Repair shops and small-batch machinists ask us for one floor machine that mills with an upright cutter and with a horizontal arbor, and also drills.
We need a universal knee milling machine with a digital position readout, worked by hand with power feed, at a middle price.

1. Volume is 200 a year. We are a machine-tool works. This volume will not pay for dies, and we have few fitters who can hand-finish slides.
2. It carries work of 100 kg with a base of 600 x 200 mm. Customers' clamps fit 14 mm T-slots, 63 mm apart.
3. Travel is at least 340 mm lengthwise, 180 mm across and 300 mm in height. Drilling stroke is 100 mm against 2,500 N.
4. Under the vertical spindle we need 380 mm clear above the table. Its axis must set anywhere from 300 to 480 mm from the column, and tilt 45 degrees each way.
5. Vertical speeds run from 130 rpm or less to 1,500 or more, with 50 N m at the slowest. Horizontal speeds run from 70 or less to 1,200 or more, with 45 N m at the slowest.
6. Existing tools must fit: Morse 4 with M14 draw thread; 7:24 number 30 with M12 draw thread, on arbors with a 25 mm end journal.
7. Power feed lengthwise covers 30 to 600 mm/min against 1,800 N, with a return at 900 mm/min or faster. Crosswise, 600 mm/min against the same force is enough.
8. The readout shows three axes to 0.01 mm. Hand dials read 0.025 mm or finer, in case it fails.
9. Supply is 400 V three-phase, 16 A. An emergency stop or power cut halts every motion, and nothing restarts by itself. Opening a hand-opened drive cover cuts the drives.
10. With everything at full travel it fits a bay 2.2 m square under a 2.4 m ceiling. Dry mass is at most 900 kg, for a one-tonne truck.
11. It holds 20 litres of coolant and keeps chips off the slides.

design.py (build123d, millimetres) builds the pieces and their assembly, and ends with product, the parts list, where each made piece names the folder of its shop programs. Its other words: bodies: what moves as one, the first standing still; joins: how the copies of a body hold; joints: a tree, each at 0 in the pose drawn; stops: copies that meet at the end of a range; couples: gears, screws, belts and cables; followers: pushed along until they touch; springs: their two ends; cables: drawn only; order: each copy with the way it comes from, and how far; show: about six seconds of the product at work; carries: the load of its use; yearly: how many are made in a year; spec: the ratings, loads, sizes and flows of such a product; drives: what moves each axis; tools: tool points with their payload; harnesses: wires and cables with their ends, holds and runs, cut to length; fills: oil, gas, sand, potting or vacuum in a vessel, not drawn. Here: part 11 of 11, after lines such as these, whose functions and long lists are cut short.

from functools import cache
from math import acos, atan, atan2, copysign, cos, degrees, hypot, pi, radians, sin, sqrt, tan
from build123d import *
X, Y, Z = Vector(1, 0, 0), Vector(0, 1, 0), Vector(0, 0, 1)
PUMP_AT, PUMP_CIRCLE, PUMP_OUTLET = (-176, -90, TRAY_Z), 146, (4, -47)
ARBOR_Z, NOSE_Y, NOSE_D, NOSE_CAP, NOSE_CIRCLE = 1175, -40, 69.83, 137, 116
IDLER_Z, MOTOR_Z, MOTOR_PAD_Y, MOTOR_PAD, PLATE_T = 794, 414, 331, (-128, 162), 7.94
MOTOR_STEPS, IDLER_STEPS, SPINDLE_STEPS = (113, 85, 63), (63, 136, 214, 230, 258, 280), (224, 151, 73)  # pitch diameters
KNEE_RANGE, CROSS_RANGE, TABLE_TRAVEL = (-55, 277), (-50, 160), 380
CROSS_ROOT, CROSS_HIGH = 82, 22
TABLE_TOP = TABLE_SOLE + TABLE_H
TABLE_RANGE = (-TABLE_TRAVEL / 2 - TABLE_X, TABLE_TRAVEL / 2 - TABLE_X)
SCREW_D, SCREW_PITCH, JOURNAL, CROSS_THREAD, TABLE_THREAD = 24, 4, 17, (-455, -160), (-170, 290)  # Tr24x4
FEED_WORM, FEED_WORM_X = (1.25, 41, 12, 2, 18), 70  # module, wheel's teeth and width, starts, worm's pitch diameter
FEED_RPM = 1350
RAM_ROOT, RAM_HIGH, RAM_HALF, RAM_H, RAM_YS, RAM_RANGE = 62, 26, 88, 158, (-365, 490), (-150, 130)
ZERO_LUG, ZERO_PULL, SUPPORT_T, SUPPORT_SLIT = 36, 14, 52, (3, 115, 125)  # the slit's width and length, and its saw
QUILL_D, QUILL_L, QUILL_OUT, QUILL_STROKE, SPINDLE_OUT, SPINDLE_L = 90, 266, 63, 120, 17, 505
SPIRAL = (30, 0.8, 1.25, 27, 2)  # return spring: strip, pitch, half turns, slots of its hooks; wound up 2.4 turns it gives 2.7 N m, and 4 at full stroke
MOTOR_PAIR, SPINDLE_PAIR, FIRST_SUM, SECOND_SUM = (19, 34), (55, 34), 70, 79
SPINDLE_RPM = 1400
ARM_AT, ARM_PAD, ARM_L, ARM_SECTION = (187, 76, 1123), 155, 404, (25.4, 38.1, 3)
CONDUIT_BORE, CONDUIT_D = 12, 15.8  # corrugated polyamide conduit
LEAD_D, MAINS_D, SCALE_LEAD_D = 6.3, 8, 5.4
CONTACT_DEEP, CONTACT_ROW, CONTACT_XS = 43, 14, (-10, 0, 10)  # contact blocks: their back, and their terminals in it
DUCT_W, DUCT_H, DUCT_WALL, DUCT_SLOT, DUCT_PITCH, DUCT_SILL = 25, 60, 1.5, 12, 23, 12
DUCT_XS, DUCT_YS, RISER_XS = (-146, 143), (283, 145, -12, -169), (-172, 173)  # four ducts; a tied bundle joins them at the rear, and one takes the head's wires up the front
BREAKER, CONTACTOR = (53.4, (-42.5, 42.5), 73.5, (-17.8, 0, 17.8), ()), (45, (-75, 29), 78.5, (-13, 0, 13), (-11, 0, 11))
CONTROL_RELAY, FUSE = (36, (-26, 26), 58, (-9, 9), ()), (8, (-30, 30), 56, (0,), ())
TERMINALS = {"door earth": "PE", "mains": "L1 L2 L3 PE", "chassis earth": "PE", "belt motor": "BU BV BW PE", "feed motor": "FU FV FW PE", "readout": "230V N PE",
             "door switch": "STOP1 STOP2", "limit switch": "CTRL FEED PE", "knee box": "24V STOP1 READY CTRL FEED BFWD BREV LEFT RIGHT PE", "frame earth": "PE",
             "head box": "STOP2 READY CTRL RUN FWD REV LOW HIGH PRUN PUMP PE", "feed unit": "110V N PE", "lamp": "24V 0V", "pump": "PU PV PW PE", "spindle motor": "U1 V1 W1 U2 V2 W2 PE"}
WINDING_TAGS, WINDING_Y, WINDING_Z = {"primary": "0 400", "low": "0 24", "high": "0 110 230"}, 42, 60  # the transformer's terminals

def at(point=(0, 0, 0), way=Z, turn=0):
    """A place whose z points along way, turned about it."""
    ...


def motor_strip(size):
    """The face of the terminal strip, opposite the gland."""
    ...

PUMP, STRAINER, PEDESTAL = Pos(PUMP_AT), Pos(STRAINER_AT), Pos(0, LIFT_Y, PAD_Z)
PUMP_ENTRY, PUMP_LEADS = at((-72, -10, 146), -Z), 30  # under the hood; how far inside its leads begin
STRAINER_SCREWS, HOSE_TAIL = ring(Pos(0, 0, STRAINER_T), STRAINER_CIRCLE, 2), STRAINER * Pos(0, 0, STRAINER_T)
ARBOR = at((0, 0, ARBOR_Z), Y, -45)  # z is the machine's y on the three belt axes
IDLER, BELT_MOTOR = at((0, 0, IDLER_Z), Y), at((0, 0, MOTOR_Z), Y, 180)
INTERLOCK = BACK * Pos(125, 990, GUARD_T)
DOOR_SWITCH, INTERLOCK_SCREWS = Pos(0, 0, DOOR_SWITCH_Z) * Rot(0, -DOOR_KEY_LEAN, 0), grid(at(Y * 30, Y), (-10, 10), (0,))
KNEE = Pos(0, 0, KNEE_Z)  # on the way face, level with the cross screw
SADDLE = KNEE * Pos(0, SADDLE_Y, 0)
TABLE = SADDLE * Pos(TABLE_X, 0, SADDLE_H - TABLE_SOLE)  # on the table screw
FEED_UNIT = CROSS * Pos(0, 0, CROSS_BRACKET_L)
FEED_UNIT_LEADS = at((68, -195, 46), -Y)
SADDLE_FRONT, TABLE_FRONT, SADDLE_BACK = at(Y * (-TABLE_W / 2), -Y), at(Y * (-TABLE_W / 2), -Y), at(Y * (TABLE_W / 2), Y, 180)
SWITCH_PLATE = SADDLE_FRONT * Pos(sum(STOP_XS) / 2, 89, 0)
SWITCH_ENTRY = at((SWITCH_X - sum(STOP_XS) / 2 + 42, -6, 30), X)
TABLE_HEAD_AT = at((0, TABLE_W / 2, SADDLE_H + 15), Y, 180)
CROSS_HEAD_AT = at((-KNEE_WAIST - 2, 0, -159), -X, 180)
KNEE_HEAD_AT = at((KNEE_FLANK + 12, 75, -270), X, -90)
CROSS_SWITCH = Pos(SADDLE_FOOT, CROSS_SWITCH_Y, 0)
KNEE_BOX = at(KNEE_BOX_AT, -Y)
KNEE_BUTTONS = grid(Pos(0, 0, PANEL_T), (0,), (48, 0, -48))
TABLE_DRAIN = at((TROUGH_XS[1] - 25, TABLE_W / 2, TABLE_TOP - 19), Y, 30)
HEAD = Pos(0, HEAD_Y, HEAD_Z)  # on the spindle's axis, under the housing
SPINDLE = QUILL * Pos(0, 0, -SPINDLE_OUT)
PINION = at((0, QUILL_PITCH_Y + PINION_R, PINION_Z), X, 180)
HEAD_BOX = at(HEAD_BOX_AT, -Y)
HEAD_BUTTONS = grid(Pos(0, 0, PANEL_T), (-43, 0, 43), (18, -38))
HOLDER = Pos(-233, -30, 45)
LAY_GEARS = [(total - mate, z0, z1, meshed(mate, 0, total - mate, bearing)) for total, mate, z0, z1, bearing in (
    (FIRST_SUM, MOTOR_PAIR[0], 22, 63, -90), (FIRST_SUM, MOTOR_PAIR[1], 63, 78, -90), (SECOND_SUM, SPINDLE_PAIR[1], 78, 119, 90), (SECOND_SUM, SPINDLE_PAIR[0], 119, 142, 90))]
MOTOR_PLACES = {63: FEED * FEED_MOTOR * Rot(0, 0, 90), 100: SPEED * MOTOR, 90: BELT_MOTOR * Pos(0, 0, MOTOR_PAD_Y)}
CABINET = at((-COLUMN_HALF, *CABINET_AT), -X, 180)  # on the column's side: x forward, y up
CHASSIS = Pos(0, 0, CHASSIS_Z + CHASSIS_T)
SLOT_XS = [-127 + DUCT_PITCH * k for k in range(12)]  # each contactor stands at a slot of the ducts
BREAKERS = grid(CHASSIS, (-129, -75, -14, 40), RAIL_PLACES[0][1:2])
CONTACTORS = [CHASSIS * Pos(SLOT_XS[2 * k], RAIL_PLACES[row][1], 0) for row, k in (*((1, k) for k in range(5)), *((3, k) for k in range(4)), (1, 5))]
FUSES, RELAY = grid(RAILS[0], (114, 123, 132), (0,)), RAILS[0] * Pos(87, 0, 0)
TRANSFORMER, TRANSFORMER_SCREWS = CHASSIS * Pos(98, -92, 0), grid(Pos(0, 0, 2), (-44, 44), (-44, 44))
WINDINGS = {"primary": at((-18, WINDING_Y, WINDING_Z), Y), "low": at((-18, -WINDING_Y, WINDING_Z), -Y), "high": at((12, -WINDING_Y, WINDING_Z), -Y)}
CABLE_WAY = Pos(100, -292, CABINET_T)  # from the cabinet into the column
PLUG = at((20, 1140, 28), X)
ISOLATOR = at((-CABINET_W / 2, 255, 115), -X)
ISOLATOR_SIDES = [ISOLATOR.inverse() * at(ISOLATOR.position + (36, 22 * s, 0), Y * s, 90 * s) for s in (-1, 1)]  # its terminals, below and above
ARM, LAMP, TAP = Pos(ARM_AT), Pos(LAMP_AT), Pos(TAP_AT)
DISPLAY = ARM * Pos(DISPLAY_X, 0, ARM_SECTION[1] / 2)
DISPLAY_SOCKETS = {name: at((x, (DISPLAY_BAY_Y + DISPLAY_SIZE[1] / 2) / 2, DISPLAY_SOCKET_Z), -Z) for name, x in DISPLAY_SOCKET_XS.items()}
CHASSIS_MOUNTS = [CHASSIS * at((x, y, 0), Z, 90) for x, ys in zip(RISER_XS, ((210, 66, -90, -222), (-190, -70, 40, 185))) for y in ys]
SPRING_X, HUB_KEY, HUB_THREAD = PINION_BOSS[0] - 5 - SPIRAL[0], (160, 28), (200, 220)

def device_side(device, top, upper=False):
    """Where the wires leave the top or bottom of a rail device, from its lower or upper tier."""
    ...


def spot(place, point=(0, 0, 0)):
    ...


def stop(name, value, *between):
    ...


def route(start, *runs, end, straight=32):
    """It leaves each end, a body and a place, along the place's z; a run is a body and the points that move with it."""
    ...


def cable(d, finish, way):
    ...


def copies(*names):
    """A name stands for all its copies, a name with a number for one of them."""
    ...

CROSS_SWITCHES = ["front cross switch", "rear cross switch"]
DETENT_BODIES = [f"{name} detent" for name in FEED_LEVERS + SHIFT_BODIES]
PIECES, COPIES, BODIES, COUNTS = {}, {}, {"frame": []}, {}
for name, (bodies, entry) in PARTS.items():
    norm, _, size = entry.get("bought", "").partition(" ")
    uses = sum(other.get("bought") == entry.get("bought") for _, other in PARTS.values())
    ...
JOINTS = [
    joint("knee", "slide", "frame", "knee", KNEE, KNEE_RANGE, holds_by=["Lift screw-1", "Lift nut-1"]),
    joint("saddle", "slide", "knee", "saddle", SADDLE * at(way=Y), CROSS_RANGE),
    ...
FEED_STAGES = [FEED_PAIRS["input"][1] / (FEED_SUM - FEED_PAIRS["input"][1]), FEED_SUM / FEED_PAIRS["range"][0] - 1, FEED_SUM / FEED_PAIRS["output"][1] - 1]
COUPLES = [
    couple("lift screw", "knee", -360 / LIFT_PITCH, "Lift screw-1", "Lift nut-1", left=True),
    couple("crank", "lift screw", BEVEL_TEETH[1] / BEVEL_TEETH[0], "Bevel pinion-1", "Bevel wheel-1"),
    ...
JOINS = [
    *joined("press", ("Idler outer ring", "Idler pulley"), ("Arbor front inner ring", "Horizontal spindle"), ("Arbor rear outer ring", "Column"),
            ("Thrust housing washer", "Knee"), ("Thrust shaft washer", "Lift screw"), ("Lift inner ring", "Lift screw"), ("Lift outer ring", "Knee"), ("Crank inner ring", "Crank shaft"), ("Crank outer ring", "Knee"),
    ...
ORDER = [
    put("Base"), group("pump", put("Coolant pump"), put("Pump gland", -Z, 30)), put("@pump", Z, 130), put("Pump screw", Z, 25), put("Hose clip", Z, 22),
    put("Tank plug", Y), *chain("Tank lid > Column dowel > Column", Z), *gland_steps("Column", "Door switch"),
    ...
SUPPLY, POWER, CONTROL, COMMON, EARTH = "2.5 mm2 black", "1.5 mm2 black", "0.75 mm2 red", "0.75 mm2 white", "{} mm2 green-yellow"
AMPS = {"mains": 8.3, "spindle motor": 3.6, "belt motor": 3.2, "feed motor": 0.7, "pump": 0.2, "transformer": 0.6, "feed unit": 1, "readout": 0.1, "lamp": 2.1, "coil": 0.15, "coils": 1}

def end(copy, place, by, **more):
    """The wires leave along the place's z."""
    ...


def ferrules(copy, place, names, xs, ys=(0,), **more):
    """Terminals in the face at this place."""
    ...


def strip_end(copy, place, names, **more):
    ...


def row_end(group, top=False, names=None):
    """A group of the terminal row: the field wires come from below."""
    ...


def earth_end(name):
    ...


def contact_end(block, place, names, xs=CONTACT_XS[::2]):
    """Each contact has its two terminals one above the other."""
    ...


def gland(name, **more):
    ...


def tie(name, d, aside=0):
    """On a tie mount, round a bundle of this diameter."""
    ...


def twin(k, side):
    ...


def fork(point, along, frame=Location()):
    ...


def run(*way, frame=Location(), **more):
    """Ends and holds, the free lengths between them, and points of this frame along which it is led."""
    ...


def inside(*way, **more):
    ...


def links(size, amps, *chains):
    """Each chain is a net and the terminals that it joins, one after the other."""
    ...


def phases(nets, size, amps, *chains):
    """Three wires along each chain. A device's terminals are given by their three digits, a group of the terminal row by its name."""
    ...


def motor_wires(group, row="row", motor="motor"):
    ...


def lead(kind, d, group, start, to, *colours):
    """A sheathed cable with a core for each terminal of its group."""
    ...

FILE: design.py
def device_ends(name, copy, place, device, *sides):
    """The terminals of a rail device: top and bottom of the lower tier, then of the upper."""
    return {f"{name}{suffix}": ferrules(copy, CABINET * place * device_side(device, top, upper), names, device[3 + upper])
            for names, (suffix, top, upper) in zip(sides, (("in", True, False), ("out", False, False), ("a", True, True), ("b", False, True)))}


def ducted(ends):
    """Breakouts, and dressed runs that lead each end through the nearest slot into its duct, and along the duct to the riser at its rear end."""
    z, branches, holds, runs = CHASSIS.position.Z + DUCT_H / 2, {}, {}, []
    for name, terminals in ends.items():
        start, out = Vector(spot(CABINET.inverse(), terminals["at"])), terminals["out"][2]
        k = min((k for k, y in enumerate(DUCT_YS) if (y - start.Y) * out > 0), key=lambda k: abs(DUCT_YS[k] - start.Y))
        slot = Vector(min(SLOT_XS, key=lambda x: abs(x + 3 - start.X)), DUCT_YS[k] - out * DUCT_W / 2, min(start.Z, z + 18))
        branches.setdefault((k, slot.X), []).append((name, (slot - start - Y * 5 * out).length + (slot - (slot.X - 8, DUCT_YS[k], z)).length + 1, tuple(slot)))
    for k, y in enumerate(DUCT_YS):
        last, last_x = f"rear{k + 1}", RISER_XS[0]
        for n, x in enumerate(xs := sorted(x for duct, x in branches if duct == k)):
            (name, length, slot), *others = branches[k, x]
            if x == xs[-1] and not others:
                runs.append(inside(name, round(length + x - last_x), slot, (x - 8, y, z), last, dressed=True))
                break
            node = f"d{k + 1}s{SLOT_XS.index(x) + 1}"
            holds[node] = fork((x - 8, y, z), X, CABINET)
            runs.append(inside(last, x - last_x, node, **({"in": f"Duct-{k + 1}"} if n == 1 else {"dressed": True})))  # the duct is fullest there
            runs += [inside(name, round(length), slot, node, dressed=True) for name, length, slot in branches[k, x]]
            last, last_x = node, x
    return holds, runs


PANEL_TERMINALS = {
    **{name: value for k, p in enumerate(BREAKERS, 1) for name, value in device_ends(f"F{k}", f"Breaker-{k}", p, BREAKER, "1 3 5", "2 4 6").items()},
    **{name: value for k, p in enumerate(CONTACTORS, 1) for name, value in device_ends(f"K{k}", f"Contactor-{k}", p, CONTACTOR, "1 3 5", "2 4 6", "13 21 A1", "14 22 A2").items()},
    **{name: value for k, p in enumerate(FUSES, 1) for name, value in device_ends(f"F{k + len(BREAKERS)}", f"Fuse terminal-{k}", p, FUSE, "1", "2").items()},
    **device_ends("K0", "Control relay", RELAY, CONTROL_RELAY, "13 A1", "14 A2"),
    **{name: strip_end("Transformer", CABINET * TRANSFORMER * place, WINDING_TAGS[name]) for name, place in WINDINGS.items()},
    **{group.split()[0]: row_end(group, True, " ".join(net for net in nets.split() if net != "PE" or group in ("feed unit", "pump")))
       for group, nets in TERMINALS.items() if group not in ("mains", "feed unit", "door earth", "chassis earth", "frame earth")},
    **{name: ferrules("Contactor-5", CABINET * CONTACTORS[4] * device_side(CONTACTOR, False), pins, xs) for name, pins, xs in (("K5out", "2 6", CONTACTOR[3][::2]), ("star", "4", (0,)))},
    "unit": row_end("feed unit", True),
}
PANEL_WIRES = [
    *phases("L1 L2 L3", SUPPLY, AMPS["mains"], "mains Q0in.135"), *phases("L11 L12 L13", SUPPLY, AMPS["mains"], "Q0out.246 F1in.135 F2in.135 F3in.135"), *links(SUPPLY, AMPS["transformer"], "L11 F3in.1 F4in.1", "L12 F3in.3 F4in.3"),
    *phases("S1 S2 S3", POWER, AMPS["spindle motor"], "F1out.246 K1in.135 K2in.135"), *phases("S4 S5 S6", POWER, AMPS["spindle motor"], "K1out.246 K2out.642 K3in.135 K4in.135"),
    *phases("U1 V1 W1", POWER, AMPS["spindle motor"], "K5in.135 K3out.246 spindle"), *phases("U2 V2 W2", POWER, AMPS["spindle motor"], "K4out.246 spindle"),
    *links(POWER, AMPS["spindle motor"], "STAR K5out.2 star.4 K5out.6"),
    *phases("B1 B2 B3", POWER, AMPS["belt motor"], "F2out.246 K6in.135 K7in.135"), *phases("BU BV BW", POWER, AMPS["belt motor"], "K7out.642 K6out.246 belt"),
    *phases("M1 M2 M3", POWER, AMPS["feed motor"], "K10in.135 F3out.246 K8in.135 K9in.135"), *phases("FU FV FW", POWER, AMPS["feed motor"], "K9out.642 K8out.246 feed"),
    *phases("PU PV PW", POWER, AMPS["pump"], "K10out.246 pump"), *links(POWER, AMPS["transformer"], "T1 F4out.2 primary.0", "T2 F4out.4 primary.400"),
    *links("1.5 mm2 red", AMPS["lamp"] + AMPS["coils"], "T24 low.24 F5in.1", "24V F5out.2 lamp.24V"), *links("1.5 mm2 white", AMPS["lamp"] + AMPS["coils"], "0V low.0 lamp.0V"),
    *links("1.5 mm2 brown", AMPS["feed unit"], "T110 high.110 F6in.1", "110V F6out.2 unit.110V"), *links("1.5 mm2 brown", AMPS["readout"], "T230 high.230 F7in.1", "230V F7out.2 readout.230V"),
    *links("1.5 mm2 blue", AMPS["feed unit"], "N high.0 unit.N readout.N"), *links(EARTH.format(1.5), 0, "N>PE high.0 unit.PE", "0V>PE low.0 pump.PE"),
    *links(COMMON, AMPS["coils"], "0V lamp.0V " + " ".join(f"K{k}b.A2" for k in (9, 8, 7, 6, 1, 2, 3, 4, 5, 10)) + " K0out.A2"),
    *links(CONTROL, AMPS["coils"], "24V lamp.24V knee.24V", "STOP1 knee.STOP1 door.STOP1", "STOP2 door.STOP2 head.STOP2", "READY head.READY knee.READY K0in.13",
           "CTRL K0in.A1 K0out.14 head.CTRL knee.CTRL limit.CTRL"),
    *links(CONTROL, AMPS["coil"], "RUN head.RUN K1a.13 K2a.13", "FWD head.FWD K1b.14 K2b.22", "C1 K2a.21 K1a.A1", "REV head.REV K2b.14 K1b.22", "C2 K1a.21 K2a.A1",
           "LOW head.LOW K4b.22", "LOW1 K4a.21 K5b.22", "C3 K5a.21 K3a.A1", "HIGH head.HIGH K3b.22", "C5 K5a.13 K3a.21 K5a.A1", "C4 K5b.14 K4a.A1",
           "PRUN head.PRUN K10a.13", "PUMP head.PUMP K10b.14 K10a.A1", "BFWD knee.BFWD K7b.22", "C6 K7a.21 K6a.A1", "BREV knee.BREV K6b.22", "C7 K6a.21 K7a.A1",
           "FEED limit.FEED knee.FEED", "LEFT knee.LEFT K9b.22", "C8 K9a.21 K8a.A1", "RIGHT knee.RIGHT K8b.22", "C9 K8a.21 K9a.A1"),
]
PANEL_ENDS = {name: terminals for name, terminals in PANEL_TERMINALS.items() if any(pin.startswith(f"{name}.") for wire in PANEL_WIRES for pin in wire[1:3])}
PANEL_HOLDS, PANEL_RUNS = ducted(PANEL_ENDS)
CONDUIT, FLEX = f"conduit {CONDUIT_BORE}", CONTROL + " flex"
ON_KNEE_BOX, ON_HEAD_BOX = KNEE * KNEE_BOX, HEAD * HEAD_BOX
READERS = {"X": ("Table reader", SADDLE * TABLE_HEAD_AT * at((-28, -23, 9), -X)), "Y": ("Cross reader", SADDLE * CROSS_HEAD_AT * at((-28, -23, 9), -X)),
           "Z": ("Knee reader", KNEE * KNEE_HEAD_AT * at((28, -23, 9), X))}
GUARD_PLUG = at((66, 2, -58), Y)  # the chip guard's lead plugs in inside the head box
ARM_TIES = {name: {"tie": "Readout arm-1", "at": spot(ARM, p), "along": [1, 0, 0]} for name, p in (
    ("a1", (110, ARM_SECTION[0] / 2 + 7, -12)), ("a2", (200, ARM_SECTION[0] / 2 + 7, -10)))}  # behind the arm
IN_CABINET, IN_COLUMN, ALL_FITTED = (copies(name)[-1] for name in ("Chassis screw", "Door switch screw", "Conduit clamp screw"))
THREADED = {"fitted_in_place": True}  # crimped or housed once the wire is through its gland
HARNESSES = [
    {"name": "Panel", "after": copies("Tie mount screw")[len(CHASSIS_MOUNTS) - 1],
     "ends": {**PANEL_ENDS, "mains": row_end("mains", True, "L1 L2 L3"),
              **{name: ferrules("Isolator", CABINET * ISOLATOR * side, pins, CONTACTOR[3], after="Isolator-1") for name, pins, side in zip(("Q0in", "Q0out"), ("1 3 5", "2 4 6"), ISOLATOR_SIDES)}},
     "holds": {**PANEL_HOLDS, **{f"rear{k}": fork((RISER_XS[0], y, 38), Y, CABINET) for k, y in enumerate((*(y - 20 for y in DUCT_YS[:3]), DUCT_YS[3] + 22), 1)},
               "main": fork((RISER_XS[0], 168, 34), Y, CABINET), **{f"t{k}": tie(f"chassis {k}", d) for k, d in ((1, 7.4), (2, 19.4), (3, 18.1))}},
     "runs": [*PANEL_RUNS, inside("rear1", 55, "t1", 43, "main", 44, "rear2", 60, "t2", 99, "rear3", 59, "t3", 58, "rear4"), inside("mains", 74, (-143, -188, 39), (-156, -184, 38), (-170, -170, 38), "rear4"),
              inside("main", 120, (-168, 195, 80), "Q0in"), inside("Q0out", 125, (-168, 303, 90), (-172, 295, 50), "rear1")], "wires": PANEL_WIRES},
    {"name": "Mains", "after": "Mains plug-1",
     "ends": {"row": row_end("mains"), "plug": end("Mains plug", PLUG * at(way=-Z), "screw")}, "holds": {"gland": gland("Cabinet mains")},
     "runs": [inside("row", 91, "gland"), run("gland", 2700, (-224, 425, 215), (-205, 490, 90), (-150, 540, 8), *((x * way, y + u, 6) for y, way in ((540, 1), (690, -1), (840, 1)) for x, u in ((120, 0), (195, 75), (120, 150))),
                                              (-100, 990, 6), (-175, 1065, 6), (-100, 1140, 15), "plug")],
     "cables": [lead("4x1.5 oil-resistant cable", MAINS_D, "mains", "row", "plug", "brown", "black", "grey", "green-yellow")]},
    *({"name": f"{name.capitalize()} earth", "after": after, "ends": {"row": row_end(f"{name} earth", name == "door"), "lug": earth_end(name)}, "holds": holds, "runs": [inside("row", *way, "lug")],
       "wires": links(EARTH.format(2.5) + " flex", 0, "PE row.PE lug.1")} for name, after, holds, *way in (
        ("frame", IN_CABINET, {}, 88, (8, -272, 30), (-8, -286, 14)), ("chassis", IN_CABINET, {}, 72, (-128, -274, 34), (-122, -276, 24)),
        ("door", "@Cabinet door", {"tie": tie("chassis 4", 3.7)}, 60, (-160, -191, 32), "tie", 230, (-165, -275, 45), (-160, -298, 100), (-155, -290, 150)))),
    {"name": "Pump", "after": ALL_FITTED,
     "ends": {"row": row_end("pump"), "motor": end("Coolant pump", PUMP * PUMP_ENTRY * Pos(0, 0, -PUMP_LEADS), "lead")}, "holds": {"cabinet": gland("Cabinet pump"), "entry": gland("Pump")},
     "runs": [run("row", 112, "cabinet"), run("cabinet", 600, (-282, 122, 195), (-302, 70, 105), (-325, -20, 48), (-290, -90, 150), "entry", cover=CONDUIT), run("entry", 47, "motor")],
     "wires": motor_wires("pump")},
    {"name": "Belt motor", "after": copies("Belt motor gland")[0],
     "ends": {"row": {**row_end("belt motor"), "after": "@belt motor"}, "motor": strip_end("Belt motor case", BELT_MOTOR * Pos(0, 0, MOTOR_PAD_Y) * motor_strip(90), TERMINALS["belt motor"])},
     "holds": {"cabinet": gland("Cabinet belt motor", after="@belt motor"), "column": gland("Column belt motor", after="@belt motor"), "entry": gland("Belt motor")},
     "runs": [inside("row", 275, (-116, -270, 70), (-140, -240, 108), (-160, -150, 118), "cabinet", cover="sleeve"),
              run("cabinet", 815, (-340, 525, 450), (-395, 515, 340), (-420, 500, 205), (-375, 410, 143), (-290, 290, 215), "column", cover=CONDUIT),
              run("column", 355, (-120, 228, 320), (-135, 215, 420), (-130, 215, 495), "entry", cover="sleeve"), run("entry", 85, "motor")],
     "wires": motor_wires("belt motor")},
    {"name": "Feed unit", "after": ALL_FITTED,
     "ends": {"row": row_end("feed unit"), "unit": end("Feed unit case", KNEE * FEED_UNIT * FEED_UNIT_LEADS * Pos(0, 0, -12), "lead"),
              "switch": end("Cross limit switch", SADDLE * CROSS_SWITCH * at((15, 0, -28), -Z), "lead")},
     "holds": {"cabinet": gland("Cabinet feed unit"), "sleeve": {"by": "Feed unit case-1", "at": spot(KNEE * FEED_UNIT * FEED_UNIT_LEADS, (0, 0, 12)), "along": [0, 0, 1]}, "tie": fork((74, -619, 425), Z)},
     "runs": [run("row", 112, "cabinet"), run("cabinet", 1505, (-295, 160, 130), (-325, 0, 30), (-330, -150, 8), (-297, -270, 110), (-250, -330, 165), (-85, -470, 170), (35, -570, 165), (78, -622, 230), "tie"),
              run("unit", 24, "sleeve"), run("sleeve", 61, "tie", cover="white ties"), run("tie", 680, (100, -610, 290), (170, -570, 290), (205, -520, 420), (215, -450, 560), "switch")],
     "cables": [lead("3x1 flex cable", LEAD_D, "feed unit", "row", "unit", "brown", "blue", "green-yellow"),
                {"kind": "3x0.5 flex cable", "d": 5, "from": "unit", "to": "switch", "cores": [[net, net, net, colour, 1] for net, colour in (("COM", "brown"), ("IN", "black"), ("OUT", "grey"))]}]},
    {"name": "Head", "after": ALL_FITTED,
     "ends": {"power": row_end("spindle motor"), "row": row_end("head box"), "light": row_end("lamp"), "lamp": end("Lamp base", LAMP * at((-14, 0, -71), -Z), "lead"),
              "motor": strip_end("Spindle motor case", MOTOR_PLACES[100] * motor_strip(100), TERMINALS["spindle motor"]), "earth": {**earth_end("head"), **THREADED},
              "guard": end("Head box", ON_HEAD_BOX * GUARD_PLUG, "Mini-Fit 2", mates="Chip guard.plug", **THREADED),
              **{name: contact_end(f"Head contact block-{k + 1}", ON_HEAD_BOX * HEAD_BUTTONS[k], "13 14 23 24" if name == "poles" else "13 14 21 22")
                 for k, name in enumerate(("forward", "stop", "reverse", "poles", "on", "off"))}},
     "holds": {"c1": fork((154, -277, 40), (1, 0.4, 0), CABINET), **{f"t{k}": tie(f"chassis {k + 4}", d) for k, d in ((1, 15.3), (2, 15.3), (3, 15.3), (4, 12.1))},
               "side": fork((RISER_XS[1], 90, 33), Y, CABINET), "top": fork((RISER_XS[1], 245, 33), Y, CABINET),
               "g1": gland("Cabinet spindle motor"), "column1": twin(1, -1), "tail1": twin(2, 1), "ram1": twin(3, 1), "nose1": twin(4, 1), "entry1": gland("Spindle motor"),
               "g2": gland("Cabinet head box"), "column2": twin(1, 1), "tail2": twin(2, -1), "ram2": twin(3, -1), "nose2": twin(4, -1), "entry2": gland("Head box"), "g3": gland("Cabinet lamp"),
               "lower": fork((0, -12, -58), Y, ON_HEAD_BOX), "upper": fork((-5, 42, -58), Y, ON_HEAD_BOX)},
     "runs": [run("row", 135, "c1"), run("light", 85, "c1"), run("power", 42, "c1"), inside("c1", 98, "t1", 121, "t2", 111, "t3", 50, "side", 96, "t4", 60, "top"),
              run("side", 65, "g2"), inside("top", 232, (165, 275, 33), (140, DUCT_YS[0], 32), (SLOT_XS[6] + 16, DUCT_YS[0] - 4, 32), (SLOT_XS[6] + 2, DUCT_YS[0] + 4, 36), (SLOT_XS[6], 297, 38), "g1", **{"in": "Duct-1"}), run("top", 89, "g3", 115, "lamp"),
              run("g1", 185, "column1", 1150, (-160, 270, 1240), (-150, 440, 1330), (-135, 540, 1510), (-112, 420, 1640), "tail1", 122, "ram1", 131, "nose1",
                  680, (-100, -85, 1540), (-45, -70, 1650), (-15, -30, 1790), (-70, -60, 1905), "entry1", cover=CONDUIT), run("entry1", 85, "motor"),
              run("g2", 545, (-216, -5, 800), (-212, 30, 910), (-195, 90, 1000), (-180, 185, 1040), "column2", 1150, (-172, 300, 1235), (-170, 470, 1315), (-155, 570, 1500), (-125, 440, 1610), "tail2", 149, "ram2", 123, "nose2",
                  505, (-145, -150, 1410), (-150, -270, 1335), (-140, -375, 1345), "entry2", cover=CONDUIT),
              run("entry2", 95, "lower", 60, "upper"), *(run("lower", length, name) for name, length in (("poles", 70), ("on", 50), ("off", 80))),
              *(run("upper", length, name) for name, length in (("forward", 75), ("stop", 50), ("reverse", 70), ("guard", 85), ("earth", 40)))],
     "wires": [*motor_wires("spindle motor", "power"), *links(FLEX, AMPS["coils"], "STOP2 row.STOP2 guard.1", "READY row.READY guard.2", "CTRL row.CTRL poles.13 off.21 stop.21 poles.23"),
               *links(FLEX, AMPS["coil"], "RUN row.RUN forward.13 stop.22 reverse.13", "FWD row.FWD forward.14", "REV row.REV reverse.14", "LOW row.LOW poles.14", "HIGH row.HIGH poles.24",
                      "PRUN row.PRUN on.13 off.22", "PUMP row.PUMP on.14"), *links(EARTH.format(0.75) + " flex", 0, "PE row.PE earth.1")],
     "cables": [lead("2x1 cable", LEAD_D, "lamp", "light", "lamp", "brown", "blue")]},
    {"name": "Chip guard", "after": ALL_FITTED,
     "ends": {"plug": end("Head box", ON_HEAD_BOX * GUARD_PLUG * at(way=-Z), "Mini-Fit 2", mates="Head.guard", **THREADED), "switch": end("Guard holder", HEAD * HOLDER * at((0, 19, 34), Y), "lead")},
     "holds": {"entry": gland("Interlock")}, "runs": [run("switch", 205, (-205, -365, 1400), (-160, -362, 1385), (-115, -390, 1390), "entry", 100, "plug")],
     "cables": [{"kind": "2x1 cable", "d": LEAD_D, "from": "plug", "to": "switch", "cores": [[net, pin, pin, colour, AMPS["coils"]] for net, pin, colour in (("STOP2", "1", "brown"), ("READY", "2", "blue"))]}]},
    {"name": "Knee", "after": IN_COLUMN,
     "ends": {"feed": row_end("feed motor"), "limit": row_end("limit switch"), "knee": row_end("knee box"), "earth": {**earth_end("knee"), **THREADED},
              "motor": strip_end("Feed motor case", MOTOR_PLACES[63] * motor_strip(63), TERMINALS["feed motor"]),
              "switch": end("Table limit switch", SADDLE * SWITCH_PLATE * SWITCH_ENTRY * Pos(0, 0, -45), "lead"),
              **{name: contact_end(f"Knee contact block-{k + 1}", ON_KNEE_BOX * KNEE_BUTTONS[k], pins, xs) for name, k, pins, xs in (
                  ("S1", 0, "13 14 21 22 33 34", CONTACT_XS), ("S2", 1, "13 14 21 22", CONTACT_XS[:2]), ("S2r", 1, "33 34", CONTACT_XS[2:]), ("stop", 2, "11 12", CONTACT_XS[1:2]))}},
     "holds": {"c1": fork((10, -290, 46), X, CABINET), "c2": fork((-25, -290, 46), X, CABINET), **{f"t{k}": tie(f"inner {k}", 12.4, -4) for k in (1, 2, 3)}, "right": fork((136, 268, 378), Z),
               "g1": gland("Column feed motor"), "g2": gland("Column knee box"), "g3": gland("Column limit switch"),
               "entry": gland("Feed motor"), "nose": gland("Limit switch"), "box": gland("Knee box"), "buttons": fork((0, 0, -80), Y, ON_KNEE_BOX)},
     "runs": [run("knee", 55, "c1"), run("limit", 54, "c2"), run("feed", 90, "c2", 35, "c1"),
              run("c1", 320, spot(CABINET, (75, -292, 42)), spot(CABINET * CABLE_WAY), (-135, 190, 312), (-110, 250, 270), "t1", 145, "t2", 135, (122, 268, 270), "t3", 43, "right", cover="sleeve"),
              run("right", 235, (128, 215, 400), (122, 135, 375), "g1", cover="sleeve"), run("right", 165, (125, 215, 425), "g2", cover="sleeve"), run("right", 95, "g3"),
              run("g1", 1280, (265, 100, 320), (300, 70, 170), (340, -20, 50), (385, -120, 50), (420, -180, 200), (440, -200, 420), "entry", cover=CONDUIT), run("entry", 85, "motor"),
              run("g2", 1195, (275, 165, 380), (320, 130, 280), (335, 40, 115), (320, -90, 25), (280, -200, 185), (235, -280, 370), "box", cover=CONDUIT),
              run("g3", 1680, (270, 215, 365), (305, 170, 270), (308, 70, 120), (295, -110, 30), (255, -250, 215), (222, -350, 465), (208, -400, 605), (225, -470, 680), (275, -485, 720), "nose", cover=CONDUIT),
              run("nose", 62, "switch"), run("box", 85, "buttons"), *(run("buttons", length, name) for name, length in (("S1", 85), ("S2", 60), ("S2r", 60), ("stop", 85), ("earth", 60)))],
     "wires": [*motor_wires("feed motor", "feed"), *links(FLEX, AMPS["coil"], "CTRL limit.CTRL switch.CTRL", "FEED limit.FEED switch.FEED"),
               *links(EARTH.format(0.75) + " flex", 0, "PE limit.PE switch.PE", "PE knee.PE earth.1"),
               *links(FLEX, AMPS["coils"], "24V knee.24V stop.11", "STOP1 knee.STOP1 stop.12", "READY knee.READY S1.21", "ZERO S1.22 S2.21", "CTRL knee.CTRL S1.13 S2.22 S1.33"),
               *links(FLEX, AMPS["coil"], "BFWD knee.BFWD S1.14", "BREV knee.BREV S1.34", "FEED knee.FEED S2.13 S2r.33", "LEFT knee.LEFT S2.14", "RIGHT knee.RIGHT S2r.34")]},
    {"name": "Door switch", "after": IN_COLUMN, "ends": {"row": row_end("door switch"), "switch": end("Door switch", INTERLOCK * DOOR_SWITCH * at((0, 15, -12), -Z), "lead")},
     "holds": {**{f"t{k}": tie(f"inner {k + 4}", LEAD_D) for k in (1, 2, 3, 4)}, "gland": gland("Door switch")},
     "runs": [run("row", 410, spot(CABINET, (-30, -290, 26)), spot(CABINET, (72, -284, 30)), spot(CABINET * CABLE_WAY, (0, 7, 0)), (-135, 200, 330), (-140, 262, 335), "t1", 146, "t2", 185, (-112, 250, 612), "t3", 146, "t4",
                  225, (-130, 250, 930), (-136, 245, 985), "gland", 37, "switch")],
     "cables": [lead("2x1 cable", LEAD_D, "door switch", "row", "switch", "brown", "blue")]},
    {"name": "Readout", "after": IN_COLUMN,
     "ends": {"row": row_end("readout"), "inlet": end("Display", DISPLAY * DISPLAY_SOCKETS["inlet"], "C13", row=[1, 0, 0]),
              **{axis: end("Display", DISPLAY * DISPLAY_SOCKETS[axis], "D-sub 9", row=[1, 0, 0], keyed=f"marked {axis}") for axis in READERS},
              **{f"reader{axis}": end(*reader, "lead") for axis, reader in READERS.items()}},
     "holds": {**{f"i{k}": tie(f"inner {k}", LEAD_D, 6) for k in (1, 2, 3, 4)}, "gland": gland("Column readout"), **{f"t{k}": tie(f"column {k}", 13.5) for k in (1, 2, 3)},
               "k1": tie("knee 1", SCALE_LEAD_D), "k2": tie("knee 2", SCALE_LEAD_D), "s1": tie("saddle 1", SCALE_LEAD_D), **ARM_TIES},
     "runs": [run("row", 440, spot(CABINET, (-40, -302, 28)), spot(CABINET, (75, -302, 30)), spot(CABINET * CABLE_WAY, (0, -7, 0)), (-130, 185, 300), (-110, 250, 255), "i1", 145, "i2", 145, (118, 268, 265), "i3", 116, "i4",
                  150, (122, 250, 505), "gland", 285, (235, 200, 545), (205, 120, 620), "t1"),
              run("readerZ", 520, (215, 50, 335), (262, 60, 380), (245, 85, 520), (200, 100, 630), "t1"),
              run("readerX", 160, "s1", 760, (215, -190, 730), (235, -150, 560), (252, -60, 465), (215, 85, 590), "t1"),
              run("readerY", 385, (-125, -130, 500), (-125, -90, 460), (-122, -130, 422), "k1", 475, (-110, -290, 400), (0, -310, 390), (115, -260, 415), "k2", 630, (150, -70, 400), (235, -30, 380), (215, 90, 580), "t1"),
              run("t1", 111, "t2", 110, "t3", 275, (205, 85, 1050), "a1", 91, "a2", cover="ties"),
              *(run("a2", length, name) for name, length in zip(DISPLAY_SOCKETS, (150, 168, 195, 235)))],
     "cables": [lead("3x1 cable", LEAD_D, "readout", "row", "inlet", "brown", "blue", "green-yellow"),
                *({"kind": "grey 8x0.14 screened flex cable", "d": SCALE_LEAD_D, "from": f"reader{axis}", "to": axis, "amps": 0.1} for axis in READERS)]},
]
HOSES = [
    cable(22, "#2a9fe0 plastic", route(("frame", PUMP * Pos(*PUMP_OUTLET, 129)),
                                       ("frame", (-200, -150, 372), (-245, -135, 445), (-305, -90, 565), (-315, -30, 675), (-275, -5, 840), (-200, 22, 1015), (-174, 55, 1090)),
                                       end=("frame", TAP * at(Z * -30, -Z)), straight=20)),  # coolant hose
    cable(18, "#bfe2f6 plastic", route(("table", TABLE * TABLE_DRAIN * at((12, 0, 15), X)), ("table", (312, -160, 795), (325, -70, 740), (415, -70, 590)), ("knee", (458, -110, 440)),
                                       ("frame", (415, -125, 305), (290, -115, 285), (210, -100, 235)), end=("frame", HOSE_TAIL * Pos(0, 0, 5)))),  # drain hose
]
VERTICAL_RATIO = SPINDLE_PAIR[0] / LAY_GEARS[3][0] * LAY_GEARS[0][0] / MOTOR_PAIR[0]
FEED_RATIO = FEED_WORM[1] / FEED_WORM[3] * FEED_STAGES[0] * FEED_STAGES[1] * FEED_STAGES[2]
BELT_RATIO = IDLER_STEPS[5] / MOTOR_STEPS[2] * SPINDLE_STEPS[0] / IDLER_STEPS[0]

product = {
    "name": "Universal knee milling machine with readout",
    "yearly": 200,
    "pieces": PIECES,
    "bodies": BODIES,
    "joins": JOINS,
    "joints": JOINTS,
    "couples": COUPLES,
    "followers": [{"joint": "table switch", "between": copies("Table switch roller", "Dog"), "toward": -1},
                  *({"joint": name, "between": [f"Cross switch plunger-{k}", f"Stop collar-{k}"], "toward": 1} for k, name in enumerate(CROSS_SWITCHES, 1)),
                  *({"joint": name, "between": [f"Detent ball-{k}", cam], "toward": 1} for k, (name, cam) in enumerate(zip(DETENT_BODIES, copies("Selector", "Feed case", "Speed crank")), 1))],
    "stops": [*(stop("knee", end, "Knee stop screw-1", "Column-1") for end in KNEE_RANGE),
              stop("table", TABLE_RANGE[0], "Table stop-2", "Switch plate-1"), stop("table", TABLE_RANGE[1], "Table stop-1", "Saddle stop-1"),
              *(stop("saddle", end, "Cross nut-1", "Knee-1") for end in CROSS_RANGE),
              stop("ram", RAM_RANGE[0], "Ram stop screw-2", "Turret-1"), stop("ram", RAM_RANGE[1], "Ram stop screw-1", "Turret-1"),
              stop("quill", 0, "Quill lug-1", "Head housing-1"), stop("quill", -QUILL_STROKE, "Quill lug-1", "Stop nut-1"),
              stop("depth stop", 0, "Stop nut-1", "Head housing-1"), stop("depth stop", QUILL_STROKE, "Stop nut-1", "Quill lug-1")],
    "springs": [{"copy": "Return spring-1", "from": ["head", spot(HEAD * PINION, (-30, 0, SPRING_X + SPIRAL[0] / 2))], "to": ["quill feed", spot(HEAD * PINION, (5, 0, SPRING_X + SPIRAL[0] / 2))]},
                {"copy": "Way cover-1", "from": ["knee", spot(KNEE, (0, -9, CROSS_HIGH))], "to": ["saddle", spot(SADDLE * SADDLE_BACK, (0, 50, 0))]}],
    # The spindles and the table are rated in the gears and belt steps in which they are drawn. In that step the upper belt limits the horizontal spindle: it pulls 490 N, and slips near 900.
    "drives": [{"joint": "vertical spindle", "by": ["Spindle motor case-1", "Spindle motor shaft-1"], "rated": 58, "peak": 115, "speed": round(6 * SPINDLE_RPM / VERTICAL_RATIO), "brake": False},
               {"joint": "horizontal spindle", "by": ["Belt motor case-1", "Belt motor shaft-1"], "rated": 55, "peak": 100, "speed": round(6 * 940 / BELT_RATIO), "brake": False},
               {"joint": "table", "by": ["Feed motor case-1", "Feed motor shaft-1"], "rated": 3000, "peak": 4500, "speed": round(FEED_RPM / 60 * SCREW_PITCH / FEED_RATIO, 2), "brake": False},
               {"joint": "saddle", "by": ["Feed unit case-1", "Feed unit sleeve-1"], "rated": 2200, "peak": 7000, "speed": 13, "brake": False}],
    "tools": [{"on": "Table-1", "at": spot(TABLE, (0, 0, TABLE_TOP)), "payload_kg": 120}, {"on": "Vertical spindle-1", "at": spot(HEAD * SPINDLE), "payload_kg": 4},
              {"on": "Horizontal spindle-1", "at": spot(ARBOR, (0, 0, NOSE_Y)), "payload_kg": 6}],
    "carries": [{"on": ["Table-1"], "newtons": 1200}],
    "fills": [{"in": "Base-1", "of": "water", "litres": 25},  # a coolant emulsion
              {"in": "Speed case-1", "of": "mineral oil", "litres": 7}, {"in": "Feed case-1", "of": "mineral oil", "litres": 0.5}],
    "harnesses": HARNESSES,
    "cables": HOSES,
    "order": ORDER,
    "show": [{"move": {"knee": 200, "saddle": -45, "table": -60}, "seconds": 1.5},
             {"move": {"quill": -110, "vertical spindle": 1080}, "seconds": 1.2},
             {"move": {"table": 250, "vertical spindle": 3240}, "seconds": 2, "steady": True},
             {"move": {"quill": 0, "knee": 0, "table": 0}, "seconds": 1.2},
             {"move": {"saddle": 130, "ram": 110, "horizontal spindle": 720, "zero pin": ZERO_PULL}, "seconds": 1.2},
             {"move": {"tilt": 40, "swing": -20, "saddle": 0, "ram": 0}, "seconds": 1.2}],
    "spec": {"grams": 700000,
             "size": [1380, None, 2118], "volts": 400, "watts": 1500,
             "mates": [["Vertical spindle-1", "MT4 socket"], ["Horizontal spindle-1", "BT30 spindle"], ["Table-1", "T-slot 14"], ["Speed lid-1", "IEC 100 B14 input"]],
             "loads": [{"on": "Table-1", "newtons": 2000, "way": [1, 0, 0]}, {"on": "Vertical spindle-1", "newtons": 3000, "way": [0, 0, 1]}]},
}
